We need a half-enclosed gantry CNC milling machine for small mould shops that cut aluminium, brass and some steel with 3 to 10 mm cutters. They want one operator to set a block up by hoist, start the program and walk away. Plan on 120 machines a year. We're a machine builder with our own sheet-metal, welding and machining work. There are no press dies for the sheet parts, and panels too big for our tumbler get their edges brushed by hand.

Travel is 600 x 600 x 250 mm, with 200 kg on the table and 14 mm T-slots for M12 clamps. Customers own ISO25 holders, so it has to take those, change at least six by itself, and turn at 20,000 rpm or more with at least 2.5 kW. Rapids should reach 25 m/min across and 12 m/min vertically. It cuts wet, and the coolant has to come back clean enough to reuse. The operator reaches the table from the front and one side, and the controls must follow him so that he can watch the cutter.

Their workshops are tight: 2.2 m wide, 2.75 m deep and 2.4 m high, not counting the controls, open doors or service room. The machine has to stay under 2,000 kg for their forklifts. They have 380 V three-phase with 6.5 kW to spare, and air at 0.6 MPa. An emergency stop must bring everything to rest within 2 seconds, and the head must not drop. People will lean on the guard beside the doors, so allow 300 N at its top edge.

**Design reasoning**

**1. What the cutting and the moving ask for**

A 3 kW spindle at 24,000 rpm gives 3,000 / 2,513 = 1.2 N m. On a 6 mm cutter that is 1.2 / 0.003 = 400 N. In steel a 10 mm cutter turns at some 4,000 rpm, where 1.2 N m is 0.5 kW: light cuts, to be tested. Cutting forces are small, so moving mass and stiffness set the sizes. The table is about 160 kg by estimate, so Y moves some 360 kg with its load.

**2. The table moves and the bridge stands still**

A gantry that travels over a fixed table would save depth, but beam, columns, saddle and head come to nearly 500 kg by estimate, always moving. A moving table carries 360 kg at most. It needs room for 650 mm of table plus 600 mm of travel, which fits a guard 2,120 deep. The columns stand 660 apart, 657 between their sheet covers, and the 630 wide table passes with 13.5 mm on each side.

**3. Iron where it must be straight, welded tube where it only carries**

Bed, columns, beam, saddle, slide and table are sand-cast iron: ribs come free with the pattern, and 120 sets a year use the patterns well. The base is 90 x 90 x 4 tube in S235. Milling a 1,430 x 1,690 weldment flat would be the alternative. Instead its pads stay as rolled. Bed and gantry are levelled on M12 jack screws, 3 mm of resin is poured under them, and M16 screws and dowels fix them.

**4. One drive for all three axes**

- Each axis has an 850 W servo (5.4 N m, 14 peak) on a 32 x 10 ball screw. Thrust is 2π · 0.9 · 5.4 / 0.010 = 3.05 kN, and 7.9 kN at peak.
- A 5 mm lead would need 5,000 rpm for 25 m/min. With 10 mm it is 2,500 rpm.
- Two size 25 rails with four blocks guide each carriage. Even if one Y block carried all 360 kg, it would see 3.5 kN.
- The Y switch trips 1 mm past the travel and the buffer stands 12 mm further on. Screw and rotor, as drawn, act like another 500 kg, so stopping from 25 m/min takes 860 · 0.417² / 0.024 = 6.2 kN. From 30 m/min it would take 9 kN, more than the motor has. Full-load rapids are therefore set to 25 m/min, to be checked with the chosen motor's inertia and the switch's delay, for which 7.9 kN leaves 6 ms.
- Z alone has a spring-applied brake, because a ball screw runs back under the head's weight.

One bearing housing, motor plate, cap, end support and nut housing serve all three axes, which makes 360 of each a year.

**5. Keeping chips off the Y screw**

The space between table and end wall varies from 352 to 978 mm, overrun included. Two telescopic sections would each be at least 489 long and would not close up. Three of 334 to 343 mm do. They are 1.5 mm stainless steel, roof-shaped so that coolant runs off, with a wiper at each lap. Bellows cover the X rails, where little coolant lands.

**6. Tools wait outside the work area**

A rack on the table would take at least 8 x 38 = 304 mm of its edge and sit in the chips. I hang an eight-pocket disc on the right column instead. An air cylinder moves it 200 mm, which brings a pocket exactly to the end of X travel (650 − 200 − 150 = 300). A 25 mm cylinder with a 10 mm rod pulls π/4 · (25² − 10²) · 0.6 = 247 N, which must also pull a clip off the clamped holder; the clip's grip has to be measured. A 50:1 servo gear motor turns the disc.

**7. Guard, doors and coolant**

- The guard is 2 mm DC01 sheet, open above for the hoist, with a pair of doors in front and a pair on the right.
- With no lintel, each door jamb is a free post 529 high. Leaning on it gives 300 · 0.529 = 159 N m. Its 25 mm flange ends 196 up and leaves the rest to bare 2 mm sheet, so a 4 mm plate stands behind each jamb. Where the tray's lip notches it to 65 mm, the plate sees about 56 MPa.
- The tray floor falls 1.5 degrees from both ends to a line under the spindle. Two 150 mm spouts drop chips into baskets over a 50 l tank with weirs, which draws out sideways.

**8. Controls and cabinet**

The control case stands on a post at the end of a 685 mm arm with friction swivels, its cables inside. The cabinet stands behind the rear wall on two outriggers, so it costs depth, which we have, and no width.

**9. Stopping**

The stop buttons, the guard doors' locks and the cabinet's door sensor drop a safety relay. At once the Z brake closes, the air vents and the drives brake. After 2 s the contactors open. The 3 kg spindle shaft has J = ½ · 3 · 0.02² = 0.0006 kg m², so 1.2 N m stops it in 0.0006 · 2,513 / 1.2 = 1.3 s. A hand gets to the cutter sooner, and a sensor would only report the open door. So spring locks hold the guard doors, and a standstill monitor frees them only when the spindle's own voltage has died away. That happens at every tool change, so the relay reads only that the doors are shut. A catch that sticks open would go unnoticed: the locks must therefore close first, and the spindle start only when all four report it. None of the changes still asked for here is in the model below yet; its release waits for all of them.

**Making**

- Castings: drafted patterns; bed, beam, saddle and table are stress-relieved before milling.
- Sheet: laser-cut and folded on standard tools, powder-coated unless stainless or galvanised. Large panels are brushed by hand.
- Housings and plates: milled, then blackened.
- Spindle clamp and control case rims: sawn from aluminium profiles. The case corners are moulded in ABS.
- Bought: rails, screws, servos, spindle, bellows, drag chains, coolant tank, arm fittings and switchgear.

**Cables and hoses**

A duct carries twenty of the cabinet's leads from the rear wall to the beam. A drag chain on the beam carries 13 leads and hoses to the head, and a small one on the bed carries oil and the tool setter's lead to the table. One pump oils the axes' twelve blocks and three nuts.

**Assembly and service**

1. Weld base and tray, drill the pads in a jig, coat, level.
2. Level, chock, bolt and dowel the bed. Build Y on it, then fit table and covers.
3. Join beam and columns, square them to the table's travel, then chock and dowel.
4. Build X, saddle, Z and spindle; add magazine, bellows and head cover.
5. Stand up the guard, screw stops and locks to its sills, hang the doors, mount cabinet and arm, wire, test the stop circuit.

The head cover's back comes off for the Z motor. Tank and cooler slide out sideways.

**Check against the brief**

- Travel 600 x 600 x 250: met, once the lamp on the beam is turned out of the head's way. The spindle nose runs from 100 to 350 above the table.
- 200 kg, 14 mm T-slots: guides met, 3.5 kN on a block rated for about 26; thrust met, 3.05 kN for 0.4 kN of cutting; deflection to be tested.
- ISO25, 20,000 rpm, 2.5 kW: met, with 24,000 and 3 kW.
- Six tools: met, with eight.
- Hoist, then walk away: the forward table's middle lies 225 mm in front of the head cover. How long the chip baskets last must be worked out.
- Rapids of 25 and 12 m/min: the drives allow 30 and 15; 25 fully loaded. To be tested.
- Floor space, 2,200 x 2,750: met. 1,940 wide over the side door handles, 2,462 deep from door handle to cabinet lock. The controls stand outside the guard in every position, in front or on the left.
- Height 2,400: met, at 2,103 over the screw heads.
- 2,000 kg: 1,500 to 1,650 by estimate; to be weighed.
- 6.5 kW: outputs add up to 3.0 + 2.55 + 0.54 = 6.1 kW before losses. Staying within 6.5 takes 94% efficiency, more than the spindle has, so the controller must hold each axis to 9 m/min while the spindle draws full power. At 5.4 N m that is 0.51 kW an axis, and (3.0 + 1.53 + 0.54) / 0.8 = 6.3 kW if 80% of the power arrives; to be tested. The 220 V units need a neutral, which the buyer must confirm.
- Air at 0.6 MPa: not shown. After filter and valves the tool release gets less, and the chosen spindle must open with that.
- Stop in 2 s: 1.3 s worked out for the spindle without a tool, 1.4 s with the 300 g holder; to be tested. To hold the head, 40 kg by estimate, the Z brake needs 40 · 9.81 · 0.010 / (2π) = 0.6 N m; its rating has to be checked. The voltage at which the monitor frees the doors has to be tried with the chosen inverter.
- 300 N beside the doors: at 56 MPa, where mild steel bears 140 or more, the braces are strong enough for jambs as high as drawn, but against an outward pull only friction under the nuts holds the jambs to them. That and the 3 mm tray floor under the braces must be worked out, then tested.
- Coolant: the tray is seam welded, but spray can leave over the open top. To be tested. Whether it comes back clean enough isn't shown: the baskets pass chips under 1.5 mm, so what gets over the weirs must be measured and, if need be, filtered. Keeping splinters in and hands out is missed: the doors end only 275 mm above the table. Clear panels must raise walls and doors so far above the highest cut that no splinter reaches the operator and no hand the cutter; how far has to be worked out, and the jambs for the longer lever.
- Reach: from the front the table comes to 425 mm from the guard's face, but its far edge stays 1,075 mm in, beyond an arm's length, so the side doors must serve it. Partly missed from the side: the table's edge stays 635 mm in, and the parked magazine stands behind the rear half of that doorway. The side doors must move to the left wall, and that wall in toward the X motor's cover; how far has to be worked out.
- Controls that follow: missed at the right-hand doors. The arm swings only between the front left corner and the left side, and the case turns only 95 degrees with its post. Doors on the left would be within its swing, but the arm then crosses the floor there at shin height and must be led clear of his feet.
- 120 a year: no press dies needed. Hand brushing stays as labour.

**Weak spots that stay open**

- Bed and columns meet only through the welded base. The front rail under the bed has no prop. With the loaded table forward it takes about 2.3 kN and could bend 0.14 mm if its ends merely rested. It must get a lower rail and props like the other two, and is the first thing to measure.
- The X blocks sit only 90 mm apart along the beam, which limits the head's stiffness. Its give under 400 N must be worked out, and the blocks spread if it is too much.
- During a change a 70 mm long tool hangs 80 mm above the table's right edge, so tall work must stay clear of it. Nobody watches, so the controller must bar that space.
- The magazine's leads swing in one free span, without a chain, and must get one.
- People will lean on the doors themselves, so a 6 mm stainless steel stop on each sill takes both leaves 1 mm before their locks would. It holds them at the foot only: 300 N at the top edge, 427 mm higher, twist a leaf with 128 N m. The doors must be stiffened against that, and tested with 300 N at the top edge.

design.py (build123d, millimetres) builds the pieces and their assembly, and ends with product, the parts list, where each made piece names the folder of its shop programs. Its other words: bodies: what moves as one, the first standing still; joins: how the copies of a body hold; joints: a tree, each at 0 in the pose drawn; stops: copies that meet at the end of a range; loops: pins that close a linkage; couples: gears, screws, belts and cables; cables: drawn only; order: each copy with the way it comes from, and how far; show: about six seconds of the product at work; along: threaded on before the wire is fixed; slings: cloth or cord fast to two bodies; carries: the load of its use; yearly: how many are made in a year; spec: the ratings, loads, sizes and flows of such a product; drives: what moves each axis; tools: tool points with their payload. Part 1 of 6:

FILE: design.py
"""Half-enclosed fixed-gantry CNC mill, 600 x 600 x 250, with a disc tool changer and a control on a swing arm."""
import math
from contextlib import contextmanager
from dataclasses import dataclass

from build123d import *


RIGHT, LEFT, BACK, FRONT, UP, DOWN = (1, 0, 0), (-1, 0, 0), (0, 1, 0), (0, -1, 0), (0, 0, 1), (0, 0, -1)
ADD, CUT, ORIGIN = Mode.ADD, Mode.SUBTRACT, [(0, 0, 0)]


def pm(size, about=0):
    return about - size, about + size


def grid(xs, ys, zs=(0,)):
    return [(x, y, z) for x in xs for y in ys for z in zs]


def row(count, pitch, about=0):
    return [about + (k - (count - 1) / 2) * pitch for k in range(count)]


def polar(radius, angle, z=0):
    return radius * math.cos(math.radians(angle)), radius * math.sin(math.radians(angle)), z


def level(points, z):
    return [(p[0], p[1], z) for p in points]


# ---- ISO metric screws: pitch, clearance hole, counterbore
PITCH = {3: 0.5, 4: 0.7, 5: 0.8, 6: 1, 8: 1.25, 10: 1.5, 12: 1.75, 16: 2, 20: 2.5}
CLEAR = {3: 3.4, 4: 4.5, 5: 5.5, 6: 6.6, 8: 9, 10: 11, 12: 13.5, 16: 17.5}
SINK = {4: 7.5, 6: 11, 8: 14, 10: 17.5, 16: 26}
CLINCH = {4: 5.4, 5: 6.4}                # holes for self-clinching nuts
RIVET_NUT = {4: (6, 10), 5: (7, 12), 8: (11, 16)}  # blind rivet nuts: hole, length
THICK_WASHER = 2                         # DIN 7349, M5
DOWEL_SLOT = (1, 0.02)                   # the slot for the second dowel of a pair: how much longer and wider than the pin
SHEET, HEAVY = 2, 3                      # covers; tray and end walls
DRAFT, POCKET_DRAFT = 1, 1.5             # sand castings
FIXING = (7, 18, 7)                      # holes that hold a casting on the mill's plate: through, sink and its depth

# ---- Welded base
BASE_HALF, BASE_FRONT, BASE_REAR, BASE_TOP = 715, 235, 1925, 435
TUBE, TUBE_WALL, TUBE_R, FOOT_HIGH = 90, 4, 8, 15
POST_X = BASE_HALF - TUBE / 2
END_YS = (BASE_FRONT + TUBE / 2, BASE_REAR - TUBE / 2)
BASE_MID = (BASE_FRONT + BASE_REAR) / 2
RAIL_ZS = (FOOT_HIGH + TUBE / 2, BASE_TOP - TUBE / 2)
SIDE_LONG, CROSS_LONG = BASE_REAR - BASE_FRONT - 2 * TUBE, 2 * (BASE_HALF - TUBE)
PROP_LONG = RAIL_ZS[1] - RAIL_ZS[0] - TUBE
PAD_YS, PAD_WIDE, PAD_THICK, PAD_HALVES = (510, 1200, 1590), 75, 22, (330, 490)
CHOCK = 3                                # resin that is poured between the pads and the levelled castings
PAD_TOP = BASE_TOP + PAD_THICK + CHOCK
PANEL_XS, PANEL_RISE, PANEL_LOW = (645, 228), 32, 80
PANEL_ZS = [z + PANEL_RISE for z in RAIL_ZS]
LUG, LUG_THICK = 90, 20                  # levelling lugs inside the corners
OUTRIGGER_X, OUTRIGGER_LONG, CABINET_BOLT_YS = 300, 485, (2190, 2330)
SHELF_HALF, SHELF_YS, COOLER_Y, UNIT_BOLTS = 340, (PAD_YS[1] - TUBE / 2, PAD_YS[2] + TUBE / 2), 1400, grid(pm(315), (0,))
SHELF_NUTS, SHELF_EARTH = [(x, COOLER_Y, HEAVY) for x, _, _ in UNIT_BOLTS], (-250, 1515)
TANK, TANK_Y, BASKET, TANK_RUNNER = (1140, 330, 150), 975, (300, 322, 60), (1400, 40, 4)
ARM_PLATE = (110, 10)
TRAY_GLAND = (390, 1735)

# ---- Tray and guard
GUARD_HALF, GUARD_DEEP, TRAY_TOP, BAND_LIP = 950, 2120, 561, 32
GUARD_MID = GUARD_DEEP / 2
POST, POST_WALL, RETURN, BOLT_IN = 25, 2.5, 25, 14
LOW, HIGH, REAR_HIGH = 529, 623, 739     # wall heights over the tray
FRONT_NOTCH = (641, 733)
SIDE_NOTCH = (236, 349, 1780, 2060)
FRONT_FOOT_XS, SIDE_FOOT_YS = row(4, 560), row(4, 640)
POST_BOLT_ZS = (70, 300, 550)
SILL, SILL_DEEP, DOOR_HALF, DOOR_CUT, DOOR_GAP, DOOR_DEEP = 99, 45, 455, 97, 2, 20
SIDE_DOOR_Y = 935
WINDOW, WINDOW_CUT, PANE_LAP, PANE = (79, 375, 179, 451), 75, 14, 5
TAPE_T, TAPE_WIDE = 1, 12                # foam tape between door and pane, which lets the pane grow with heat
HINGE_X, HINGE_ZS, HINGE_HOLE, HINGE_AXIS = DOOR_HALF - DOOR_GAP / 2, (251, 477), 12.5, 6
DOOR_SWING = 176.1                       # until the handle lies on the wall
HANDLE_X, HANDLE_Z, HANDLE_PITCH = 36, 360, 120
BOLT_SCREWS, BOLT_Y, BOLT_THROW = {-1: (12, 22), 1: (14, 68)}, 12, 22  # barrel bolt on top of each pair of doors: keeper and case
CATCH_X, CATCH_Y, CATCH_PITCH, MAGNET_Y = 130, 29, 36, 12
GUARD_LOCK, GUARD_LOCK_BOLTS, TONGUE = (120, 20, 40), grid(pm(68), (0,)), (8, 10, 6)  # the tongue's width, reach and thickness
DOOR_STOP, DOOR_STOP_BOLTS = (90, 20, 6), grid(pm(30), (0,))
STOP_Y, LOCK_Y = DOOR_DEEP + DOOR_STOP[1] / 2, DOOR_DEEP + 1 + GUARD_LOCK[1] / 2  # the stop takes the doors 1 before the locks would
FALL, VALLEY_Z, DRAIN_X, SPOUT = 1.5, BASE_TOP + HEAVY, 470, (150, 113)  # the floor falls from both ends to a line under the spindle
WEDGE_YS, WEDGE_T = (115, 815), 6        # bearers under the floor, from that line
BRACE_T, BRACE_HEEL, BRACE_STUD_ZS, BRACE_WAY = 4, 280, (230, 490), (51, -41)  # behind each door jamb
DUCT_X, DUCT_Z, DUCT_WIDE, DUCT_HIGH = -390, 1200, 110, 55
DUCT_BOLTS, DROP_Y, LOOM_Z = grid(pm(35), (0,), (-15,)), TRAY_GLAND[1], DUCT_Z + 30
MOUTH, DROP, CHAIN_MOUTH = (94, 46, 8), (90, 90, 12), (60, 42, 4)  # openings for cables: width, height, corner
CHAIN_LANE, DROP_LANE = 25, -22          # the two looms in the duct
DROP_LEADS = (9, 7, 4, 5, 7, 6, 6, 8, 4, 3.5, 3.5, 4, 3, 4)  # diameter in each lane of the loom that stays on the gantry
FROM_CABINET = (4, 5, 7, 8, 10, 11)      # the drag chain's lanes that begin in the cabinet
CHAIN_LEADS = (8, 8, 6, 4, 11, 10, 12, 6, 7, 4, 3.5, 3.5, 4)  # diameter in each lane of the drag chain

# ---- Linear axes. Their own frame: x along the screw away from the motor, y across, z up from the rail seat
RAIL_WIDE, RAIL_HIGH, RAIL_PITCH, SHOULDER = 23, 22, 60, 3   # size 25 profile rail, ISO 12090
BLOCK_HIGH, BLOCK_HOLES = 36, grid(pm(22.5), pm(28.5))       # flanged block HGW25CC
SCREW_D, LEAD, SCREW_Z = 32, 10, -20
TROUGH_HALF, TROUGH_Z = 44, -56
NUT_FLANGE, NUT_TAIL, NUT_SEAT = -42, 48, 30                 # ball nut 32 x 10, DIN 69051
NUT_HOLES = [(0, *polar(32.5, a)[:2]) for a in (0, 45, 135, 180, 225, 315)]
NUT_BOLTS = grid(pm(18), pm(20))
PLATE, PILOT, PILOT_DEEP, FLANGE = 24, 110, 6, 130           # servo flange 130: pilot 110, four M8 on 145
MOTOR_HOLES = [(0, *polar(72.5, a)[:2]) for a in (45, 135, 225, 315)]
WINDOW_XS, WINDOW_HALF, WINDOW_FLOOR = (44, 102), 35, -45    # along the drive, from the motor's face
PAIR_X, HOUSING_END, HOUSING_TOP, CAP, CAP_GRIP = 108, 138, 22, 12, 6
CAP_SIZE = (2 * TROUGH_HALF - 4, 70, 6)
REGISTER = (58, 5)                       # the housing's spigot that centres the motor plate: diameter, length
HOUSING_FACE = HOUSING_END - 0.4         # the bearings stand proud by more than their tolerance, so that the cap clamps them
HOUSING_BOLTS, HOUSING_DOWELS = grid((58, 88), pm(25)), grid((73,), pm(25))
PLATE_BOLTS, CAP_BOLTS = grid((0,), pm(33), pm(26)), grid((0,), pm(33), pm(27))
COUPLING_XS, SHAFT_END, SCREW_END, THREAD_X = (37, 87), 57, 64, 90
RELIEF_D, RELIEF_XS = 22.7, (PAIR_X - 1, PAIR_X + 2)         # the locknut's thread runs out under the first bearing
COUPLING_BOLTS = grid((16,), (5,), pm(13, sum(COUPLING_XS) / 2))
BUFFER_FREE, BUFFER_D, SPIGOT, WEB_BORE = 15, 50, 5, 38      # each buffer sits in a recess, against a web that keeps it off the bearing
UPRIGHT, SUPPORT_WEB, END_BEARING_X, SUPPORT_LONG, SUPPORT_FOOT, CHEEK_IN = 28, 10, 12, 66, 9, 36
SUPPORT_BOLTS, SUPPORT_DOWELS = grid((42,), pm(9)), grid((55,), (0,))
SPACER, CARRIER_BOLTS = 2, grid(pm(7), (32,), (27,))         # fitting plate on the nut housing; threads in its side for a drag chain
SENSOR_OUT, SENSOR_HOLES = 22, grid((-2, 8), (0,))
BLOCK_END, BLOCK_STEEL, SENSOR_HEAD, TRIP = 42, 29, 9, 1     # a switch trips this far past the travel
MANIFOLD, MANIFOLD_BOLTS, OIL_WAY = (14, 28, 15, 33), grid((NUT_SEAT,), pm(9), (26,)), 9  # thickness, half width, low, high


@dataclass
class Slideway:
    name: str
    seat: Plane
    base: str       # the body that carries the rails
    moves: str      # the carriage's body
    travel: float
    pose: float     # the carriage's place from mid-travel
    gauge: float    # half the distance between the rails
    span: float     # half the distance between the blocks of a rail
    rail: float
    rail_mid: float
    nut: float      # the nut's place on the carriage
    motor: float    # the motor's face
    grip: float     # metal under the heads of the carriage's screws
    overrun: float  # from the travel's end to the buffer: room to brake from rapid, with full load, after the switch has tripped

    @property
    def at(self):
        return self.seat.location

    @property
    def rail_holes(self):
        return row(round(self.rail / RAIL_PITCH), RAIL_PITCH)

    @property
    def blocks(self):
        return grid(pm(self.span), pm(self.gauge))

    @property
    def block_bolts(self):
        return [(x + a, y + b, 0) for x, y, _ in self.blocks for a, b, _ in BLOCK_HOLES]

    @property
    def nut_bolts(self):
        return [(self.nut + x, y, 0) for x, y, _ in NUT_BOLTS]

    @property
    def buffer(self):
        return self.nut - self.travel / 2 - self.overrun + NUT_FLANGE - (self.motor + HOUSING_END + CAP)

    @property
    def support(self):
        return self.nut + self.travel / 2 + self.overrun + NUT_TAIL + BUFFER_FREE

    @property
    def sensors(self):
        return [Pos(s * (self.travel / 2 + TRIP + self.span + BLOCK_STEEL + SENSOR_HEAD), self.gauge + SENSOR_OUT) * Rot(0, 0, 90 - 90 * s) for s in (-1, 1)]

    @property
    def range(self):
        return list(pm(self.travel / 2 + self.overrun, -self.pose))


SPINDLE_Y, BED_TOP, BEAM_Y, BEAM_Z, SADDLE_Y, HEAD_X, Z_MID = 1050, 680, 1294, 1248, 1172, -41, 1437
WAY_Y = Slideway("Y", Plane((0, SPINDLE_Y, BED_TOP), FRONT, UP), "frame", "table", 600, -275, 225, 200, 1120, 0, -93, -613, 38, 13)
WAY_X = Slideway("X", Plane((0, BEAM_Y, BEAM_Z), RIGHT, FRONT), "frame", "saddle", 600, HEAD_X, 68, 45, 880, 0, 0, -545, 18, 12)
WAY_Z = Slideway("Z", Plane((HEAD_X, SADDLE_Y, Z_MID), DOWN, FRONT), "saddle", "slide", 250, 65, 58, 94, 580, -21, 0, -428, 13, 5)
WAYS = (WAY_Y, WAY_X, WAY_Z)

# ---- Bed and table
BED_END, BED_HALF, BED_FLANGE, BED_HIGH, BED_WALL = 586, 284, (324, 30), BED_TOP - PAD_TOP, 12
BED_BAYS = ((-570, -158), (-142, 200), (216, 570))
BED_FIXINGS = grid((-470, -220, 0, 260, 480), pm(22), (TROUGH_Z,))
BED_BOLT_X, BED_GRIP = 302, 27
BED_BOLTS, BESIDE = grid([SPINDLE_Y - y for y in PAD_YS], pm(BED_BOLT_X)), 25
BED_JACKS = grid((BED_BOLTS[0][0] - BESIDE, BED_BOLTS[2][0] + BESIDE), pm(BED_BOLT_X))
BED_DOWELS = [(BED_BOLTS[2][0] - BESIDE, -BED_BOLT_X, 0), (BED_BOLTS[4][0] + BESIDE, BED_BOLT_X, 0)]
JACK_LONG, DOWEL_IN = 30, 17             # set screws M12 that level the castings; how far a dowel reaches below them
RUNNER_XS, RUNNER_BOLT_X, RUNNER_BOLTS, RUNNER_LONG = (262, 314), 270, row(4, 360), 1970
TABLE_LONG, TABLE_WIDE, TABLE_HIGH, TABLE_SLAB, TABLE_RIM = 650, 630, 99, 42, 19
T_SLOTS, T_NECK, T_FOOT = row(6, 100), (14, 14), (24, 9)     # DIN 650 slot 14, for M12
TABLE_FIXINGS = grid((*pm(50), *pm(250)), pm(280), (TABLE_HIGH,))  # in the slots, and plugged afterwards
Y_CHAIN, Y_CHAIN_LINKS, Y_CHAIN_R = (30, 20, 45, 2, 8), 11, 55  # drag chain that lies on its side on the bed
Y_CHAIN_FOOT, Y_CHAIN_BOLTS = (WAY_Y.nut + Y_CHAIN[2], 171, SHOULDER + Y_CHAIN[0] / 2 + 0.6), (-48, -34)  # its first pin; the foot's screws from there
SETTER, SETTER_BOLTS, SETTER_LEAD = (-294, 262), grid((0,), pm(32)), (-285, 190)

# ---- Telescopic way covers
COVER_T, COVER_LONGS, COVER_SLOPE, COVER_STEP = 1.5, (338, 343, 334), 12, (10, 7)
COVER_HALF, COVER_APEX, COVER_LIP, COVER_PULLS, BUMPER = 305, 110, (9, 25, 9), (329, 328), 3  # pulls: the lips that drag the next section
COVER_Z, COVER_BOLT_XS, COVER_BOLT_UP = BED_TOP + HEAVY, (130, 230), 20
WIPER, WIPER_BOLT_XS = (7, 2), (90, 240)  # its body inside the section's end, and its lip beyond
SHOE_YS, SHOE_SOLE, SHOE_PEG = (60, 260), 2, (3, 5.5)  # the peg's diameter and height
END_WALL_Y, END_WALL_HALF, END_WALL_TOP, END_WALL_BOLTS = 990, 440, 792, grid(row(4, 260), (18,))

# ---- Columns and beam
COLUMN_X, COLUMN_Y, COLUMN_HALF, COLUMN_DEEP, COLUMN_WALL = 402, 1395, 72, 125, 20
BEAM_HALF, BEAM_DEEP, BEAM_XS = 112, 226, (-518, 722)
COLUMN_HIGH = BEAM_Z - BEAM_HALF - PAD_TOP
TOE, TOE_HIGH, TOE_GRIP, TOE_SEAT, FLARE, RUN_OUT = 240, 36, 32, 181, (160, 260), 25
COLUMN_FIXINGS = grid((-COLUMN_HALF,), pm(70), (80, 330, 590))
TOE_BOLTS, TOE_DOWELS, TOE_JACKS = grid(row(3, 42), pm(195)), [(21, 222, 0), (-21, -222, 0)], grid(pm(52), pm(222))
SIDE_COVER_T, SIDE_COVER_BOLTS = 1.5, grid((0,), pm(143), (60,)) + grid((0,), pm(112), (620,))
HEAD_BOLT_X, HEAD_BOLT_Y, BEAM_GRIP = 36, 85, 24
BEAM_BOLTS = [(s * COLUMN_X + x, 0, BEAM_Y - COLUMN_Y - y) for s in (-1, 1) for x in pm(HEAD_BOLT_X) for y in (0, HEAD_BOLT_Y)]
BEAM_DOWELS = grid(pm(COLUMN_X), (-BEAM_HALF,), (BEAM_Y - COLUMN_Y,))
COLUMN_PAD_Y, COLUMN_PAD_ZS = 121, (400, 540)
COLUMN_PAD_BOLTS = [(-40, 0, 420), (-40, 0, 520), (0, 0, 470), (45, 0, 470)]
BEAM_BAYS = ((-502, -270), (-254, 40), (56, 300), (316, 706))
BEAM_FIXING_XS = (-300, -160, 180, 600)
BEAM_FIXINGS, BEAM_SIDE_FIXINGS = grid(BEAM_FIXING_XS, pm(22), (TROUGH_Z,)), {s: grid(BEAM_FIXING_XS, (s * BEAM_HALF,), (-110, -200)) for s in (-1, 1)}
BEAM_FACE, BEAM_LIP, BEAM_BACK, COVER_XS = 1246, 1249, BEAM_Y + BEAM_DEEP + 2 * SHEET, (-493, 697)
TOP_BOLT_XS, TOP_BOLT_YS, STRIP_BOLT_XS, STRIP_BOLT_Y = (-470, -100, 280, 670), (1305, 1500), (-500, -200, 200, 660), 1305
MOTOR_BOX_XS, MOTOR_BOX_DEEP, MOTOR_BOX_BOLTS = (-727, -520), 174, grid((-506,), (1305, 1360))
END_COVER_XS, END_COVER_BOLTS = (692, 729), grid((709,), TOP_BOLT_YS)
VENT, VENT_STEP = (22, 4), (48, 23)
BELLOWS_HALF, BELLOWS_YS, BELLOWS_EAR, BELLOWS_TAB = 103, (1252, 1269), (7, 84), (1238, 70)
FOLD_HALF, LIP_HALF = BEAM_HALF - 1, 105  # the folds slide on the strip, behind its lip and that of the beam cover

# ---- Saddle, slide, spindle
SADDLE_HALF, SADDLE_THICK, SADDLE_XS = 98, 74, (WAY_Z.motor + PLATE + 3, 297)
SADDLE_PAD, SADDLE_RIB = (Z_MID - BEAM_Z, 103, BEAM_Y - BLOCK_HIGH - SADDLE_Y), (20, 12, 118)
LEDGE = (WAY_X.gauge - 35, 12, 48, 5)    # it rests on the lower X blocks' sides and squares Z to X: below the pad's middle, width, gap, height
SADDLE_FIXINGS, PAD_FIXINGS = grid((-270, -100, 0), pm(22), (TROUGH_Z,)), grid((257,), pm(22), (TROUGH_Z,))
SADDLE_OIL, SLIDE_OIL = (SADDLE_PAD[0], 87), (58, 0)  # where the oil feeds pass to the X and Z manifolds
SLIDE_HALF, SLIDE_THICK, SLIDE_XS = 96, 24, (-135, 291)
SLIDE_FIXINGS = grid((-50, 50, 270), pm(78))
SPINDLE_D, SPINDLE_OUT, NOSE_X = 100, 62, 397
CLAMP_XS, CLAMP_FOOT, CLAMP_SIDES, CLAMP_HIGH, SLIT = (77, 217), (92, 18), (-62, 70), 124, 3
CLAMP_BOLTS, PINCH_BOLTS, PINCH_SEAT = grid(row(3, 55, 147), pm(80)), grid(row(3, 45, 147), (60,)), 90
CLAMP_DOWELS = grid((174,), pm(80))
DRAWBAR_SENSOR = polar(32, 45, 440)
LEAD_BRACKET, LEAD_BRACKET_BOLTS = (SLIDE_XS[0] - 8, 40, 97), grid((SLIDE_XS[0] + 20,), pm(12))  # its shelf, half width, reach
SLIDE_WAY, SLIDE_LANE, SLIDE_LEADS = 54, 18, {0: 0, 7: 48, 2: 90, 3: 135, 1: 180, 6: 235, 12: 290}  # the clamp's hole; each lane's place round the power lead
NOZZLES, NOZZLE_OUT = grid((242,), pm(70)), 52

# ---- Head cover, chain, lamp
HEAD_HALF, HEAD_FRONT, HEAD_REAR, HEAD_LOW, HEAD_SEAM, HEAD_TOP = SADDLE_HALF + SHEET, 1005, 1395, 1155, 1640, 2100
HEAD_BEVEL, HEAD_STEP = (42, 32), ((1228, 1366), (1283, 1420))
NOSE_HALF, NOSE_OUT, NOSE_LAP = 74, 30, 36
HEAD_BOLTS, NOSE_BOLTS = [(1260, z) for z in (1508, 1665, 1816)], [(1026, z) for z in (1172, 1398, 1620)]
HEAD_VENT, HEAD_LIP = (1200, 1988), 30
TIE, TIE_BOLTS, TIE_ZS, TIE_Y = (20, 6), grid(pm(70), (0,)), (1440, 2040), 1055
CHAIN_Y, CHAIN_WIDE, CHAIN_HIGH, CHAIN_PITCH, CHAIN_XS = 1352, 75, 47, 62.5, (-370, -301)
CHAIN_TURNS, CHAIN_BEND, CHAIN_PLATE = (0,) * 12 + (20, 61, 101, 131, 160, 163, 164, 165, 166, 167), (-3, 50), 3.2
X_CHAIN = (CHAIN_WIDE, CHAIN_HIGH, CHAIN_PITCH, CHAIN_PLATE, 20)  # width, height, pitch, side plate, pin
CHAIN_LYING = 9                          # links that never leave the beam
CHAIN_FEED, CHAIN_BOLT_XS, CHAIN_EARS = (-335, 50), (-364, -306), pm(34)
LAMP, LAMP_BOLTS = (-619, 1338), grid((0,), pm(22))

# ---- Tool magazine: its own frame is on the disc's axis at the height of the holders' gauge line
MAG_X, MAG_Z, MAG_STROKE, POCKETS, POCKET_R = 650, 965, 200, 8, 150
HOOD_R, HOOD_ZS, HOOD_ARC, MAG_NOTCH, MAG_T = 180, (-30, 57), (-150, 62), 75, 6
MAG_PLATE_Y = COLUMN_Y - COLUMN_PAD_Y - 10
MAG_PLATE_XS, MAG_PLATE_ZS = (340, 880), (865, 995)
MAG_RAIL, MAG_RAIL_X, MAG_RAIL_ZS, MAG_BLOCK_X, MAG_BLOCK_HIGH = 340, 550, (895, 965), 36, 24  # size 15 profile rail
MAG_BLOCK_HOLES, CARRIAGE_HALF, CARRIAGE_LOW = grid(pm(15), pm(19)), 70, 868
DISC_R, DISC_ZS, HUB_BOLTS = 115, (-23, -11), [polar(26, a) for a in (45, 135, 225, 315)]
FORK_BOLTS = grid((-46,), pm(10))
GEAR_BOLTS, GEAR_COVER = grid(pm(35), pm(35)), (60, 98, 22, 60)  # cover: half width, height, bevel, half depth
CYLINDER, CYLINDER_LUG_X, ROD_LUG_X = (1250, 838), 652, MAG_X - CARRIAGE_HALF - MAG_T  # ISO 6432 cylinder
FLOAT_LONG, ROD_THREAD = 46, 20          # floating joint between the rod and its lug
HOME_AT, FLAG_LONG, END_WASHER = polar(102, 180 / POCKETS), 45, 3  # the disc's home sensor and its flag; the washer under the hub
VALVE, VALVE_BOLTS = (820, 950), grid(pm(35), (0,))
PUMP_X, PUMP_Z, PUMP_BOLTS = -560, 915, grid(pm(32), (72,))

# ---- Pendant and arm
ARM_ROOT, ARM_Z, ARM_REACH, ARM_ANGLE, ARM_SWING = (-768, 400), 228, 685, 233, (-90, 30)
ARM_SECTION, ARM_WALL, ARM_R, SOCKET = (60, 45), 3, 8, (42, 92)
ROOT_FACE, ROOT_BOLTS, ROOT_WAY = TUBE_R - BASE_HALF, grid((0,), pm(36), (122, 288)), 158
ELBOW_TOP, POST_ZS, SET_SCREWS = 266, (280, 835), (16, 34)
CASE_Z, CASE_TURN, CASE_SWING = 1075, 10, (-90, 5)
CASE_HALF, CASE_RIM, CASE_DEEP, CASE_BEVEL, CASE_WALL = (209, 178), 48, 70, 18, 3
GROOVE, CORNER_PEG = (6, -66, -63.8), 16
CORNER_R, CORNER_BEVEL, CORNER_WALL = 26, 12, CASE_WALL + 0.3
CORNER_RAMP, CORNER_ROOT = 6, 1.7        # where a tongue runs into the skin; inside radius, half the wall
CASE_BOLTS = grid(pm(35), pm(30))
PANEL, PANEL_UP, PANEL_CUT, PANEL_BOLTS = (392, 304), 18, (356, 268), grid(row(3, 160), pm(143))
BUTTON_XS, BUTTON_Z, BUTTON_HOLE = row(3, 92), -156, 22.3    # IEC 60947 panel hole
BACK_BOLTS = [(x, s * (CASE_HALF[1] + 14)) for x in pm(120) for s in (-1, 1)] + [(s * (CASE_HALF[0] + 14), z) for z in pm(100) for s in (-1, 1)]
GRIP, GRIP_D, GRIP_LONG, BRACKET_Z, BRACKET_BOLTS = (41, -84), 18, 360, 157, grid((0,), (-13, -30))
BRACKET_LONG = 46                        # the shortest cut from this profile
WHEEL_Y, WHEEL_Z, WHEEL_BOLTS = 28, -100, grid(pm(16), (72,))
LEAD_HOLE_X, CASE_WAY, CASE_EARTH = 150, 25, (-120, -130)
ARM_LEADS, ARM_LANE = {0: 9, 1.6: 5, 3: 6, 4.4: 4}, 6  # the leads in the arm: sixths of a turn and diameter; their radius in the loom

# ---- Cabinet
CABINET_HALF, CABINET_DEEP, CABINET_HIGH, CABINET_RIM, CABINET_LIP = 500, 280, 855, 30, 36
CABINET_Y = BASE_REAR + OUTRIGGER_LONG
CABINET_HINGE_ZS, LOCK, LOCK_REACH = (170, 685), (-430, 428), DOOR_DEEP + 0.6
CABINET_SWING, STAY_PIVOT, STAY_PIN, STAY_WIDE, STAY_BUSH = 100, (269, 12), (130, 28), 16, 8
SHELL_EARTH, DOOR_EARTH = (90, 380), (410, 300)
CHASSIS_HALF, CHASSIS_ZS, CHASSIS_Y = 430, (30, 740), 260
CHASSIS_BOLTS = grid(pm(CHASSIS_HALF + 14), (CABINET_DEEP - 2 * SHEET,), (80, 690))
UNIT_Z, DIN_Z, DIN_LONG, DIN_BOLTS = 570, 330, 700, row(3, 335)
UNITS = {"Servo drive": ((70, 160, 180), (330, 240, 150)), "Magazine drive": ((40, 160, 130), (75,)), "Inverter": ((130, 220, 160), (-50,)),
         "Braking resistor": ((60, 200, 30), (-190,)), "Mains filter": ((50, 190, 70), (-320,))}
MODULES = {"Main breaker": ((72, 85, 70), (-290,)), "Control breaker": ((36, 85, 70), (-230, 116)), "Contactor": ((45, 80, 95), (-160, -105)),
           "Safety relay": ((45, 99, 110), (-55,)), "Standstill monitor": ((45, 99, 110), (325,)), "Pump relay": ((16, 78, 70), (-16, 6)), "Power supply": ((63, 125, 113), (60,)), "Terminal row": ((160, 55, 45), (220,))}
BOARD, BOARD_AT, BOARD_HOLES, STANDOFF = (180, 100, 2), (200, 150), grid(pm(85), pm(45)) + grid(pm(30), (-7.5,)), 10
FAN, FAN_BOLTS, ISOLATOR, AIR_SET, AIR_SET_BOLTS = (140, 680), grid(pm(52.5), pm(52.5)), (140, 450), (140, 500), grid(pm(50), (45,))
VENTS, VENT_OPEN, FILTER = ((-1, FAN[1]), (1, 120), (1, 260)), 92, (124, 3, 14)  # side and height; the filter units' frame, its thickness, their depth
DUMP, DUMP_BOLTS, GASKET = (20, 130), grid(pm(28), (0,)), (3, 8)  # the dump valve, from the air set; the door's foam strip: thickness, width
OUTPUTS = {"supply": -70, "stop contact": -52, "brake": -36, "oil pump": -16, "valves": 12, "pump relays": 44, "dump valve": 66}
INPUTS = dict(zip(("Z limits", "X limits", "Y limits", "spindle", "cylinder", "setter and oil level", "air and water", "disc and coolant level"), row(8, 19, -4)))
TERMINAL_Y, HEADER_X, EARTH_AT = 43, 82, (390, 250)
INLETS, AIR_HOLE_Z, BUSH_HOLE, ROOT_HOLE = grid((-400, 100, 180, 400), (140,)), 720, 14, 32
BUSHES = {"Hose bush": (BUSH_HOLE, 8, 6), "Lead bush": (BUSH_HOLE, 5, 6), "Arm bush": (ROOT_HOLE, 28, ARM_PLATE[1]), "Feed bush": (CHAIN_FEED[1], 47, 20)}  # hole, bore, length


def lane(n, pitch=12):
    """A lead's offset in a loom: nine lanes that stay apart along all three axes, four thin ones between them, and one at a corner."""
    u, v = n % 3 - 1, n // 3 - 1
    return Vector(u, (u + v + 1) % 3 - 1, v) * pitch if n < 9 else Vector(*((-1, -1, -1), (1, 1, -1), (-1, 1, 1), (1, -1, 1), (3, 3, 3))[n - 9]) * pitch / 2


# ---- Features, used inside a BuildPart
def block(x0, x1, y0, y1, z0, z1, mode=ADD):
    with Locations(((x0 + x1) / 2, (y0 + y1) / 2, (z0 + z1) / 2)):
        Box(abs(x1 - x0), abs(y1 - y0), abs(z1 - z0), mode=mode)


def rods(points, way, d, length, mode=ADD):
    with Locations(*[Plane(p, z_dir=way).location for p in points]):
        Cylinder(d / 2, length, align=(Align.CENTER, Align.CENTER, Align.MIN), mode=mode)


def drill(points, way, d, depth):
    rods(points, way, d, depth, CUT)


def tap(points, way, m, depth):
    """Blind threads, with the tap drill three pitches deeper."""
    drill(points, way, m, depth)
    drill(points, way, round(m - PITCH[m] + 0.01, 1), depth + 3 * PITCH[m])


def outline(points, radius=0):
    with BuildSketch() as shape:
        Polygon(*points, align=None)
        if radius:
            fillet(shape.vertices(), radius)
    return shape.sketch


def oblong(x0, x1, y0, y1, radius=0):
    return outline([(x0, y0), (x1, y0), (x1, y1), (x0, y1)], radius)


def opening(size, x=0, y=0, grown=0):
    wide, high, corner = size
    return oblong(*pm(wide / 2 + grown, x), *pm(high / 2 + grown, y), corner + grown)


def prism(plane, shape, length, mode=ADD):
    extrude(plane * shape, amount=length, dir=plane.z_dir, mode=mode)


def drafted(plane, shape, length, angle=DRAFT, edge=0, mode=ADD):
    """A pattern's body or pocket: it narrows away from the plane, and its far edges are rounded."""
    face = shape.face()
    with BuildPart() as lump:
        extrude(face if face.normal_at().Z > 0 else -face, amount=length, taper=angle)
        if edge:
            fillet(lump.faces().sort_by(Axis.Z)[-1].edges(), edge)
    add(plane * lump.part, mode=mode)


def turned(profile, at=Plane.XY, mode=ADD):
    """A round body from (radius, height) corners."""
    with BuildPart() as body:
        revolve(Plane.XZ * outline(profile), Axis.Z)
    add(at * body.part, mode=mode)


def ring(bore, outside, z0, z1, at=Plane.XY, mode=ADD):
    turned([(bore / 2, z0), (outside / 2, z0), (outside / 2, z1), (bore / 2, z1)], at, mode)


def fixing(points, way, wall, sunk=0):
    """Holding holes, with the screw's head below the finished face and below what is sunk into it."""
    through, sink, deep = FIXING
    drill(points, way, through, wall)
    for point in points:
        turned([(0, 0), (sink / 2, 0), (sink / 2, sunk + deep), (0, sunk + deep + 0.3 * sink)], Plane(point, z_dir=way), CUT)


def lead_in(point, way, d, size=0.5):
    turned([(0, 0), (d / 2 + size, 0), (d / 2, size), (0, size)], Plane(point, z_dir=way), CUT)


def slots(plane, points, size, depth):
    with BuildSketch() as shape:
        with Locations(*points):
            SlotOverall(*size)
    prism(plane, shape.sketch, depth, CUT)


def dowel_slot(pair, d):
    """The slot at the second of two dowels. It points at the first, so that it clocks the piece and lets their distance vary."""
    first, second = (Vector(*p) for p in pair)
    with BuildSketch() as shape:
        SlotOverall(*(d + more for more in DOWEL_SLOT))
    return Plane(second, second - first, UP) * shape.sketch


def dowel_seats(pair, d, depth):
    """A reamed hole and a milled slot for two ISO 2338 pins."""
    drill(pair[:1], UP, d, depth)
    extrude(dowel_slot(pair, d), amount=depth, dir=UP, mode=CUT)


def vents(x, y, step=VENT_STEP):
    """Seven staggered rows of four and three slots."""
    return [(a, b) for k, b in enumerate(row(7, step[1], y)) for a in row(4 - k % 2, step[0], x)]


def folded(points, t, r=None):
    """The section of a folded sheet: the corners of one face, with the metal on the left and bends of inside radius r."""
    r, corners = r or t, [Vector(*p) for p in points]
    ways = [(b - a).normalized() for a, b in zip(corners, corners[1:])]
    lefts = [Vector(-w.Y, w.X) for w in ways]
    with BuildSketch() as section:
        with BuildLine():
            for side in (0, t):
                here = corners[0] + lefts[0] * side
                for k, corner in enumerate(corners[1:-1]):
                    turn = math.atan2(ways[k].cross(ways[k + 1]).Z, ways[k].dot(ways[k + 1]))
                    reach = (r + t if turn > 0 else r) * abs(math.tan(turn / 2))
                    start, end = corner - ways[k] * reach + lefts[k] * side, corner + ways[k + 1] * reach + lefts[k + 1] * side
                    if (start - here).length > 1e-6:
                        Line(here, start)
                    TangentArc(start, end, tangent=ways[k])
                    here = end
                Line(here, corners[-1] + lefts[-1] * side)
            for k in (0, -1):
                Line(corners[k], corners[k] + lefts[k] * t)
        make_face()
    return section.sketch


def flange(a, b, out, up, depth, t=SHEET, back=0):
    """A square flange on the edge a to b of a sheet's outer face: it runs on toward out, turns to up, and may turn back again."""
    a, b, out, up = (Vector(*v) for v in (a, b, out, up))
    plane = Plane(a, out, out.cross(up))
    points = [(0, 0), (2 * t, 0), (2 * t, depth)] + [(2 * t - back, depth)] * bool(back)
    extrude(plane * folded(points, t), amount=(b - a).length, dir=(b - a).normalized())


def pan(points, depths, t=SHEET):
    """A panel facing -y from its (x, z) corners, anticlockwise, with a flange of the given depth behind each edge."""
    corners = [Vector(x, 0, z) for x, z in points]
    ways = [(b - a).normalized() for a, b in zip(corners, corners[1:] + corners[:1])]
    prism(Plane.XZ, outline(points), -t)
    spans = []
    for k, (a, way, depth) in enumerate(zip(corners, ways, depths)):
        if not depth:
            continue
        b, inward, ends = corners[(k + 1) % len(corners)], way.cross(Vector(BACK)), []
        for other, sense in ((k - 1, 1), ((k + 1) % len(corners), -1)):
            turn = math.atan2(-sense * ways[other].cross(way).Y, ways[other].dot(way))
            if turn > 0:    # outside corner: the bend zone runs out, and neighbouring flanges stop short of each other
                ends.append((2 * t * math.tan(turn / 2) + 0.5 if depths[other] else max(-2 * t / math.tan(turn), 0) + 2 * t * (turn < 1.5), -2 * t * (turn < 1.6) - 0.01))
            else:           # inside corner: the flange stops short, beside a relief
                short = max(depth, depths[other]) * math.tan(-turn / 2) + t if depths[other] else t
                ends.append((short + t, short))
        (s0, n0), (s1, n1), long = *ends, (b - a).length
        along = Plane(a, way, FRONT)
        prism(along, oblong(n0, long - n1, -1, 2 * t), -t, CUT)
        for s, n in ((s0, n0), (long - s1, long - n1)):
            if 0 < n < long:
                prism(along, oblong(min(s, n), max(s, n), 0, 3 * t), -t, CUT)
        spans.append((a + way * s0 + inward * 2 * t, b - way * s1 + inward * 2 * t, -inward, depth))
    for a, b, out, depth in spans:
        flange(a, b, out, BACK, depth, t)


def box_tube(side, wall, radius, plane, length, other=None):
    other = other or side
    prism(plane, oblong(*pm(side / 2), *pm(other / 2), radius), length)
    prism(plane, oblong(*pm(side / 2 - wall), *pm(other / 2 - wall), max(radius - wall, 0)), length, CUT)


def along_x(x, z=0):
    """The plane across an axis at x: its sketch has y to the right and z up."""
    return Plane((x, 0, z), BACK, RIGHT)


# ======== Welded base
def base_tube(length):
    box_tube(TUBE, TUBE_WALL, TUBE_R, along_x(-length / 2), length)


def make_foot_plate():
    with BuildPart() as plate:
        prism(Plane.XY, oblong(*pm(TUBE / 2), *pm(TUBE / 2), TUBE_R), FOOT_HIGH)
    return plate.part


def make_base_post():
    with BuildPart() as post:
        box_tube(TUBE, TUBE_WALL, TUBE_R, Plane.XY, BASE_TOP - FOOT_HIGH)
        drill([(POST_X - PANEL_XS[0], -TUBE / 2, z - FOOT_HIGH) for z in PANEL_ZS], BACK, RIVET_NUT[5][0], TUBE)  # for the panel in front; vents behind
    return post.part


def make_side_rail():
    with BuildPart() as rail:
        base_tube(SIDE_LONG)
        drill([(0, 0, -TUBE / 2)], UP, 7, TUBE_WALL)  # vent
    return rail.part


def make_cross_rail():
    with BuildPart() as rail:
        base_tube(CROSS_LONG)
        drill(grid(pm(PANEL_XS[1]), (-TUBE / 2,), (PANEL_RISE,)), BACK, RIVET_NUT[5][0], TUBE_WALL)  # for the front panel; vents elsewhere
    return rail.part


def make_prop():
    with BuildPart() as prop:
        base_tube(PROP_LONG)
        drill([(0, 0, TUBE / 2)], DOWN, 7, TUBE_WALL)  # vent
    return prop.part


def make_outrigger():
    with BuildPart() as tube:
        base_tube(OUTRIGGER_LONG)
        drill([(y - BASE_REAR - OUTRIGGER_LONG / 2, 0, TUBE / 2) for y in CABINET_BOLT_YS], DOWN, RIVET_NUT[8][0], TUBE_WALL)
    return tube.part


def make_bed_pad():
    with BuildPart() as pad:
        block(*pm(PAD_HALVES[0]), *pm(PAD_WIDE / 2), 0, PAD_THICK)
        drill(grid(pm(BED_BOLT_X), (0,)), UP, 16, PAD_THICK)
    return pad.part


def make_gantry_pad():
    with BuildPart() as pad:
        block(*pm(PAD_HALVES[1]), *pm(PAD_WIDE / 2), 0, PAD_THICK)
        drill(grid([*pm(BED_BOLT_X), *{s * COLUMN_X + x for x, _, _ in TOE_BOLTS for s in (-1, 1)}], (0,)), UP, 16, PAD_THICK)
        x, y, _ = TOE_DOWELS[0]
        dowels = [(s * COLUMN_X + x, y - TOE_BOLTS[1][1], 0) for s in (-1, 1)] + [(BED_BOLT_X, -BESIDE, 0)]
        drill(dowels, UP, 10, PAD_THICK)  # reamed through the castings once they are set
    return pad.part


def make_bed_chock():
    with BuildPart() as chock:
        block(*pm(PAD_WIDE / 2), *pm(BED_FLANGE[0] - BED_BOLT_X), -CHOCK, 0)
        drill(ORIGIN, DOWN, CLEAR[16], CHOCK)
        drill(grid(pm(BESIDE), (0,)), DOWN, CLEAR[12], CHOCK)  # foam sleeves keep the resin off screws and dowels
    return chock.part


def make_column_chock():
    with BuildPart() as chock:
        block(*pm(COLUMN_HALF), *pm(PAD_WIDE / 2, TOE_BOLTS[1][1]), -CHOCK, 0)
        drill(TOE_BOLTS[1::2], DOWN, CLEAR[16], CHOCK)
        drill(TOE_JACKS[1::2] + TOE_DOWELS[:1], DOWN, CLEAR[12], CHOCK)
    return chock.part


def make_levelling_lug():
    with BuildPart() as lug:
        prism(Plane.XY, outline([(0, 0), (LUG, 0), (LUG, LUG / 2), (LUG / 2, LUG), (0, LUG)]), LUG_THICK)
        drill([(LUG / 2 - 5, LUG / 2 - 5, 0)], UP, 20, LUG_THICK)
    return lug.part


def make_arm_plate():
    with BuildPart() as plate:
        block(0, ARM_PLATE[1], *pm(ARM_PLATE[0] / 2), RAIL_ZS[0] + TUBE / 2, RAIL_ZS[1] - TUBE / 2)
        drill(ROOT_BOLTS, RIGHT, 8, ARM_PLATE[1])
        drill([(0, 0, ROOT_WAY)], RIGHT, ROOT_HOLE, ARM_PLATE[1])  # the pendant's cables
    return plate.part


def make_tank_runner():
    long, leg, wall = TANK_RUNNER
    with BuildPart() as angle:
        prism(along_x(-long / 2), outline([(0, 0), (leg, 0), (leg, wall), (wall, wall), (wall, leg), (0, leg)]), long)
    return angle.part


def make_shelf():
    with BuildPart() as shelf:
        block(*pm(SHELF_HALF), *SHELF_YS, 0, HEAVY)
        drill(SHELF_NUTS, DOWN, CLINCH[5], HEAVY)
        drill([(*SHELF_EARTH, 0)], UP, CLEAR[6], HEAVY)
    return shelf.part


BASE_PANEL_BOLTS = [(s * x, 0, z) for x in PANEL_XS for s in (-1, 1) for z in PANEL_ZS]


def make_base_panel():
    with BuildPart() as panel:
        prism(Plane.XZ, oblong(*pm(BASE_HALF - 2), PANEL_LOW, BASE_TOP - 1, 2), SHEET)
        drill(BASE_PANEL_BOLTS, FRONT, CLEAR[6], SHEET)  # wide for M5, as the frame is welded
    return panel.part


# ======== Chip tray
def floor_z(away):
    return VALLEY_Z + away * math.tan(math.radians(FALL))


def up_the_floor(away):
    return away / math.cos(math.radians(FALL))


FLOOR_STUDS = [(x, up_the_floor(END_WALL_Y) - y, -HEAVY) for x, y, _ in END_WALL_BOLTS]
FLOOR_GLANDS = grid(pm(TRAY_GLAND[0]), (up_the_floor(TRAY_GLAND[1] - SPINDLE_Y),))


def floor_half(s, long):
    """The front or rear half of the tray's floor; y runs up its fall."""
    block(*pm(GUARD_HALF - HEAVY), 0, up_the_floor(long - HEAVY - 0.1), -HEAVY, 0)
    for y, half in zip(PAD_YS, (PAD_HALVES[0], PAD_HALVES[1], PAD_HALVES[1])):
        if s * (y - SPINDLE_Y) > 0:  # seam welded round the pads, which it spaces
            block(*pm(half + 0.1), *pm(PAD_WIDE / 2 + 0.2, up_the_floor(abs(y - SPINDLE_Y))), -HEAVY, 0, CUT)
    drill(FLOOR_STUDS, UP, 5, HEAVY)  # for flush studs
    drill(grid(pm(DRAIN_X), (0,)), DOWN, SPOUT[0] + 0.3, HEAVY)


def make_tray_floor():
    with BuildPart() as floor:
        floor_half(-1, SPINDLE_Y)
    return floor.part


def make_rear_floor():
    with BuildPart() as floor:
        floor_half(1, GUARD_DEEP - SPINDLE_Y)
        drill(FLOOR_GLANDS, DOWN, 40.3, HEAVY)
    return floor.part


def make_floor_wedge():
    with BuildPart() as wedge:
        prism(along_x(-WEDGE_T / 2), outline([(y, 0) for y in WEDGE_YS] + [(y, floor_z(y) - VALLEY_Z) for y in WEDGE_YS[::-1]]), WEDGE_T)
    return wedge.part


def jamb_brace(toe, heel):
    """A plate behind a jamb, in its wall's frame. It is welded to band and floor, which is so far from its lowest line at toe and heel."""
    toe, heel, top = floor_z(toe) - TRAY_TOP, floor_z(heel) - TRAY_TOP, BRACE_STUD_ZS[1] + 20
    drain = [(HEAVY, toe + 15), (HEAVY + 20, toe + (heel - toe) * (HEAVY + 20) / BRACE_HEEL)]
    round_lip = [(5, 6), (BAND_LIP + 2, 6), (BAND_LIP + 2, -7), (HEAVY, -7)]
    prism(along_x(0), outline([*drain, (BRACE_HEEL, heel), (BRACE_HEEL, heel + 25), (100, 0), (30, top), (5, top), *round_lip], 2), BRACE_T)
    slots(along_x(0), [(BOLT_IN - 6, z) for z in BRACE_STUD_ZS], (20, 7), BRACE_T)  # the jamb's studs slide in
    drill([(0, *BRACE_WAY)], RIGHT, BUSH_HOLE, BRACE_T)


def make_front_brace():
    with BuildPart() as brace:
        jamb_brace(SPINDLE_Y, SPINDLE_Y - BRACE_HEEL)
    return brace.part


def make_near_side_brace():
    away = SPINDLE_Y - SIDE_DOOR_Y + DOOR_HALF + SHEET + BRACE_T
    with BuildPart() as brace:
        jamb_brace(away, away)
    return brace.part


def make_far_side_brace():
    away = SIDE_DOOR_Y - SPINDLE_Y + DOOR_HALF + SHEET + BRACE_T
    with BuildPart() as brace:
        jamb_brace(away, away)
    return brace.part


def make_drain_spout():
    with BuildPart() as spout:
        ring(SPOUT[0] - 2 * SHEET, SPOUT[0], -SPOUT[1], 0)
    return spout.part


def tray_band(half, lip_half, bolts):
    high = TRAY_TOP - BASE_TOP
    block(*pm(half), 0, HEAVY, 0, high - 2 * HEAVY)
    flange((-lip_half, 0, high - 2 * HEAVY), (lip_half, 0, high - 2 * HEAVY), UP, BACK, BAND_LIP, HEAVY)
    drill(grid(bolts, (BOLT_IN,), (high,)), DOWN, CLINCH[5], HEAVY)


def make_end_band():
    with BuildPart() as band:
        tray_band(GUARD_HALF, GUARD_HALF, FRONT_FOOT_XS)
    return band.part


def make_side_band():
    with BuildPart() as band:
        tray_band(GUARD_MID - HEAVY, GUARD_MID - BAND_LIP - 0.5, SIDE_FOOT_YS)
    return band.part


# ======== Guard. Each wall faces -y and stands on z = 0
def doorway(mid):
    """Corners and flanges of the opening for two doors, from the right."""
    side = [(DOOR_HALF, LOW), (DOOR_HALF, SILL + DOOR_CUT), (DOOR_HALF - DOOR_CUT, SILL)]
    return [(mid + x, z) for x, z in side] + [(mid - x, z) for x, z in side[::-1]], [RETURN, 0, SILL_DEEP, 0, RETURN, RETURN]


def hinge_holes(x, zs):
    return [(x, 0, z + dz) for z in zs for dz in pm(HINGE_HOLE)]


def doorway_nuts(mid):
    return [p for s in (-1, 1) for p in hinge_holes(mid + s * (HINGE_X + HINGE_HOLE), HINGE_ZS)]


def catch_holes(x, y, z):
    return grid(pm(CATCH_PITCH / 2, x), (y,), (z,))


def sill_nuts(mid):
    return [(mid + x, STOP_Y, SILL) for x, _, _ in DOOR_STOP_BOLTS] + [(a + x, LOCK_Y, SILL) for a in pm(CATCH_X, mid) for x, _, _ in GUARD_LOCK_BOLTS]


def jamb_studs(mid, s):
    return grid((mid + s * DOOR_HALF,), (BOLT_IN,), BRACE_STUD_ZS)


def doorway_holes(mid):
    for s in (-1, 1):
        drill(jamb_studs(mid, s), (s, 0, 0), 5, SHEET)  # for flush studs
    drill(doorway_nuts(mid), BACK, CLINCH[5], SHEET)
    drill(sill_nuts(mid), DOWN, CLINCH[4], SHEET)


def wall_holes(half, feet):
    drill(grid(feet, (BOLT_IN,)), UP, CLEAR[5], SHEET)
    for s in (-1, 1):
        drill(grid((s * half,), (BOLT_IN,), post_bolts(s)), (-s, 0, 0), CLEAR[5], SHEET)


def post_bolts(side):
    """The two walls at a post have their screws at different heights."""
    return [z + 8 * side for z in POST_BOLT_ZS]


def make_front_wall():
    half, (inner, outer), (way_in, depths) = GUARD_HALF - POST, FRONT_NOTCH, doorway(0)
    with BuildPart() as wall:
        pan([(-half, 0), (half, 0), (half, HIGH), (outer, HIGH), (inner, LOW), *way_in, (-inner, LOW), (-outer, HIGH), (-half, HIGH)],
            [RETURN] * 5 + depths + [RETURN] * 3)
        wall_holes(half, FRONT_FOOT_XS)
        doorway_holes(0)
    return wall.part


def side_wall(hand, doors):
    half, (a, b, c, d) = GUARD_MID - POST, [y - GUARD_MID for y in SIDE_NOTCH]
    way_in, depths = doorway(SIDE_DOOR_Y - GUARD_MID) if doors else ([], [])
    top = [(half, REAR_HIGH), (d, REAR_HIGH), (c, LOW), *way_in, (b, LOW), (a, HIGH), (-half, HIGH)]
    top = top if hand > 0 else [(-x, z) for x, z in top[::-1]]
    pan([(-half, 0), (half, 0), *top], [RETURN] * 5 + depths + [RETURN] * 3)
    wall_holes(half, SIDE_FOOT_YS)


def make_right_wall():
    with BuildPart() as wall:
        side_wall(1, True)
        doorway_holes(SIDE_DOOR_Y - GUARD_MID)
    return wall.part


def make_left_wall():
    with BuildPart() as wall:
        side_wall(-1, False)
    return wall.part


REAR_WALL_NUTS = [(x - DUCT_X, 0, DUCT_Z - TRAY_TOP + z) for x, _, z in DUCT_BOLTS]

def make_rear_wall():
    half = GUARD_HALF - POST
    with BuildPart() as wall:
        pan([(-half, 0), (half, 0), (half, REAR_HIGH), (-half, REAR_HIGH)], [RETURN] * 4)
        wall_holes(half, FRONT_FOOT_XS)
        duct_mouth(-DUCT_X, 0, LOOM_Z - TRAY_TOP)
        drill(REAR_WALL_NUTS, BACK, CLINCH[5], SHEET)
    return wall.part


def duct_mouth(x, y, z):
    prism(Plane.XZ.offset(-y), opening(MOUTH, x, z), -SHEET, CUT)


POST_NUTS = [(grid((-POST,), (BOLT_IN,), post_bolts(1)), RIGHT), (grid((-BOLT_IN,), (POST,), post_bolts(-1)), FRONT)]


def guard_post(high):
    """The post at a wall's right end, with the next wall's left end behind it; the outer corner is at the origin."""
    box_tube(POST, POST_WALL, 3, Plane((-POST / 2, POST / 2, 0)), high)
    for points, way in POST_NUTS:
        drill(points, way, RIVET_NUT[5][0], POST_WALL)


def make_front_post():
    with BuildPart() as post:
        guard_post(HIGH)
    return post.part


def make_rear_post():
    with BuildPart() as post:
        guard_post(REAR_HIGH)
    return post.part


def window_outline(hand, lap=0):
    x0, x1, z0, z1 = WINDOW
    cut = WINDOW_CUT + lap * (2 - math.sqrt(2))
    return [(hand * x, z) for x, z in ((x0 - lap, z0 - lap), (x1 + lap - cut, z0 - lap), (x1 + lap, z0 - lap + cut), (x1 + lap, z1 + lap), (x0 - lap, z1 + lap))]


def door_nuts(hand):
    return hinge_holes(hand * (HINGE_X - HINGE_HOLE), HINGE_ZS)


def bolt_screws(hand, z):
    return grid([hand * x for x in BOLT_SCREWS[hand]], (BOLT_Y,), (z,))


def door(hand):
    x0, x1, z0 = DOOR_GAP * 0.75, DOOR_HALF - DOOR_GAP, SILL + DOOR_GAP
    cut = DOOR_CUT - 1
    corners = [(hand * x, z) for x, z in ((x0, z0), (x1 - cut, z0), (x1, z0 + cut), (x1, LOW), (x0, LOW))]
    pan(corners[::hand], [DOOR_DEEP] * 5)
    prism(Plane.XZ, outline(window_outline(hand), 2), -SHEET, CUT)
    drill(door_nuts(hand), BACK, CLINCH[5], SHEET)
    drill(catch_holes(hand * CATCH_X, MAGNET_Y, z0), UP, 4, SHEET)  # for flush studs
    drill(grid((hand * HANDLE_X,), (0,), pm(HANDLE_PITCH / 2, HANDLE_Z)), BACK, CLEAR[6], SHEET)
    drill(bolt_screws(hand, LOW), DOWN, CLEAR[4], SHEET)


def make_left_door():
    with BuildPart() as leaf:
        door(-1)
    return leaf.part


def make_right_door():
    with BuildPart() as leaf:
        door(1)
    return leaf.part


def make_window():
    with BuildPart() as pane:
        prism(Plane.XY, outline(window_outline(1, PANE_LAP), 6), PANE)
    return pane.part


def make_glazing_tape():
    inner, outer = pm(TAPE_WIDE / 2, PANE_LAP / 2)
    with BuildPart() as tape:
        prism(Plane.XY, outline(window_outline(1, outer), 5), TAPE_T)
        prism(Plane.XY, outline(window_outline(1, inner)), TAPE_T, CUT)
    return tape.part


def make_door_stop():
    long, deep, thick = DOOR_STOP
    with BuildPart() as stop:
        block(*pm(long / 2), *pm(deep / 2), 0, thick)
        drill(DOOR_STOP_BOLTS, UP, CLEAR[4], thick)
    return stop.part


def make_cable_duct():
    long = GUARD_DEEP - SHEET - BEAM_BACK
    with BuildPart() as duct:
        half, end = DUCT_WIDE / 2, long / 2 - 2 * SHEET
        prism(Plane.XZ.offset(-end), folded([(-half, DUCT_HIGH), (-half, 0), (half, 0), (half, DUCT_HIGH)], SHEET), 2 * end)
        for s in (-1, 1):
            flange((-half + 6, s * end, SHEET), (half - 6, s * end, SHEET), (0, s, 0), DOWN, 28)
            drill([(x, s * long / 2, z) for x, _, z in DUCT_BOLTS], (0, -s, 0), CLEAR[5], SHEET)
        prism(Plane.XY, opening(DROP, 0, DROP_Y - BEAM_BACK - long / 2), SHEET, CUT)  # for the hoses, and the leads that stay on the gantry
    return duct.part


# ======== What the three axes share
def cast_trough(x0, x1, stock):
    if stock:
        drafted(Plane((0, 0, SHOULDER + stock), RIGHT, DOWN), oblong(x0 - 30, x1 + 30, *pm(TROUGH_HALF - stock)), SHOULDER - TROUGH_Z, 2, 6, CUT)


def machine_seats(way, half):
    """Rail seats against two shoulders, the trough between them, and the threads for rails, supports and switches."""
    for s in (-1, 1):
        block(-800, 800, s * (way.gauge - RAIL_WIDE / 2), s * (half + 10), 0, SHOULDER, CUT)
    block(-800, 800, *pm(TROUGH_HALF), TROUGH_Z, SHOULDER, CUT)
    tap(grid([way.rail_mid + x for x in way.rail_holes], pm(way.gauge)), DOWN, 6, 14)
    bolts = [(way.motor + x, y, TROUGH_Z) for x, y, _ in HOUSING_BOLTS] + [(way.support + x, y, TROUGH_Z) for x, y, _ in SUPPORT_BOLTS]
    drill(bolts, DOWN, 8, 32)
    dowels = [(way.motor + x, y, TROUGH_Z) for x, y, _ in HOUSING_DOWELS] + [(way.support + x, y, TROUGH_Z) for x, y, _ in SUPPORT_DOWELS]
    drill(dowels, DOWN, 10, 32)  # reamed
    tap([(at * Pos(p)).position for at in way.sensors for p in SENSOR_HOLES], DOWN, 3, 7)


def carriage_holes(way, thick, place=lambda x, y, z: (x, y, z)):
    for points, m in ((way.block_bolts, 8), (way.nut_bolts, 10)):
        drill([place(x, y, 0) for x, y, _ in points], UP, CLEAR[m], thick)
        drill([place(x, y, way.grip) for x, y, _ in points], UP, SINK[m], thick)


def on_axis(points, x):
    return [(x, y, z + SCREW_Z) for _, y, z in points]


def make_bearing_housing():
    with BuildPart() as housing:
        block(PLATE, HOUSING_FACE, *pm(TROUGH_HALF - 0.05), TROUGH_Z, HOUSING_TOP)
        prism(Plane.XY.offset(WINDOW_FLOOR), oblong(*WINDOW_XS, *pm(WINDOW_HALF), 10), HOUSING_TOP - WINDOW_FLOOR, CUT)
        rods([(PLATE, 0, SCREW_Z)], LEFT, REGISTER[0] - 0.02, REGISTER[1])
        drill([(WINDOW_XS[0], 0, SCREW_Z)], LEFT, 48, WINDOW_XS[0])
        drill([(HOUSING_END, 0, SCREW_Z)], LEFT, 48, HOUSING_END - WINDOW_XS[1])
        drill([(HOUSING_END, 0, SCREW_Z)], LEFT, 62, HOUSING_END - PAIR_X)  # H7, for two 25 x 62 x 15 screw bearings
        lead_in((HOUSING_FACE, 0, SCREW_Z), LEFT, 62)
        drill(level(HOUSING_BOLTS, TROUGH_Z), UP, CLEAR[8], WINDOW_FLOOR - TROUGH_Z)
        dowel_seats(level(HOUSING_DOWELS, TROUGH_Z), 10, WINDOW_FLOOR - TROUGH_Z)  # the slot lies across the screw: both dowels take the thrust
        tap(on_axis(PLATE_BOLTS, PLATE), RIGHT, 8, 13.5)
        tap(on_axis(CAP_BOLTS, HOUSING_FACE), LEFT, 6, 16)
    return housing.part


def make_motor_plate():
    with BuildPart() as plate:
        prism(along_x(0, SCREW_Z), oblong(*pm(FLANGE / 2), *pm(FLANGE / 2), 6), PLATE)
        drill([(0, 0, SCREW_Z)], RIGHT, PILOT, PILOT_DEEP)
        lead_in((0, 0, SCREW_Z), RIGHT, PILOT)
        drill([(0, 0, SCREW_Z)], RIGHT, REGISTER[0], PLATE)  # H7, bored in line with the pilot
        lead_in((PLATE, 0, SCREW_Z), LEFT, REGISTER[0])
        drill(on_axis(MOTOR_HOLES, 0), RIGHT, 8, PLATE)
        drill(on_axis(PLATE_BOLTS, 0), RIGHT, CLEAR[8], PLATE)
        drill(on_axis(PLATE_BOLTS, 0), RIGHT, SINK[8], PLATE - 9)
    return plate.part


def buffer_seat(point, way, through):
    drill([point], way, BUFFER_D, SPIGOT)
    lead_in(point, way, BUFFER_D)
    drill([point], way, WEB_BORE, through)


def make_bearing_cap():
    with BuildPart() as cap:
        prism(along_x(0, SCREW_Z), opening(CAP_SIZE), CAP)
        buffer_seat((CAP, 0, SCREW_Z), LEFT, CAP)
        drill([(0, 0, SCREW_Z)], RIGHT, 52, 1)  # the cap bears on the outer ring only
        drill(on_axis(CAP_BOLTS, 0), RIGHT, CLEAR[6], CAP)
        drill(on_axis(CAP_BOLTS, CAP_GRIP), RIGHT, SINK[6], CAP)
    return cap.part


def support_outline():
    half = TROUGH_HALF - 0.05
    return [(-half, TROUGH_Z), (half, TROUGH_Z), (half, -14), (16, 14), (-16, 14), (-half, -14)]
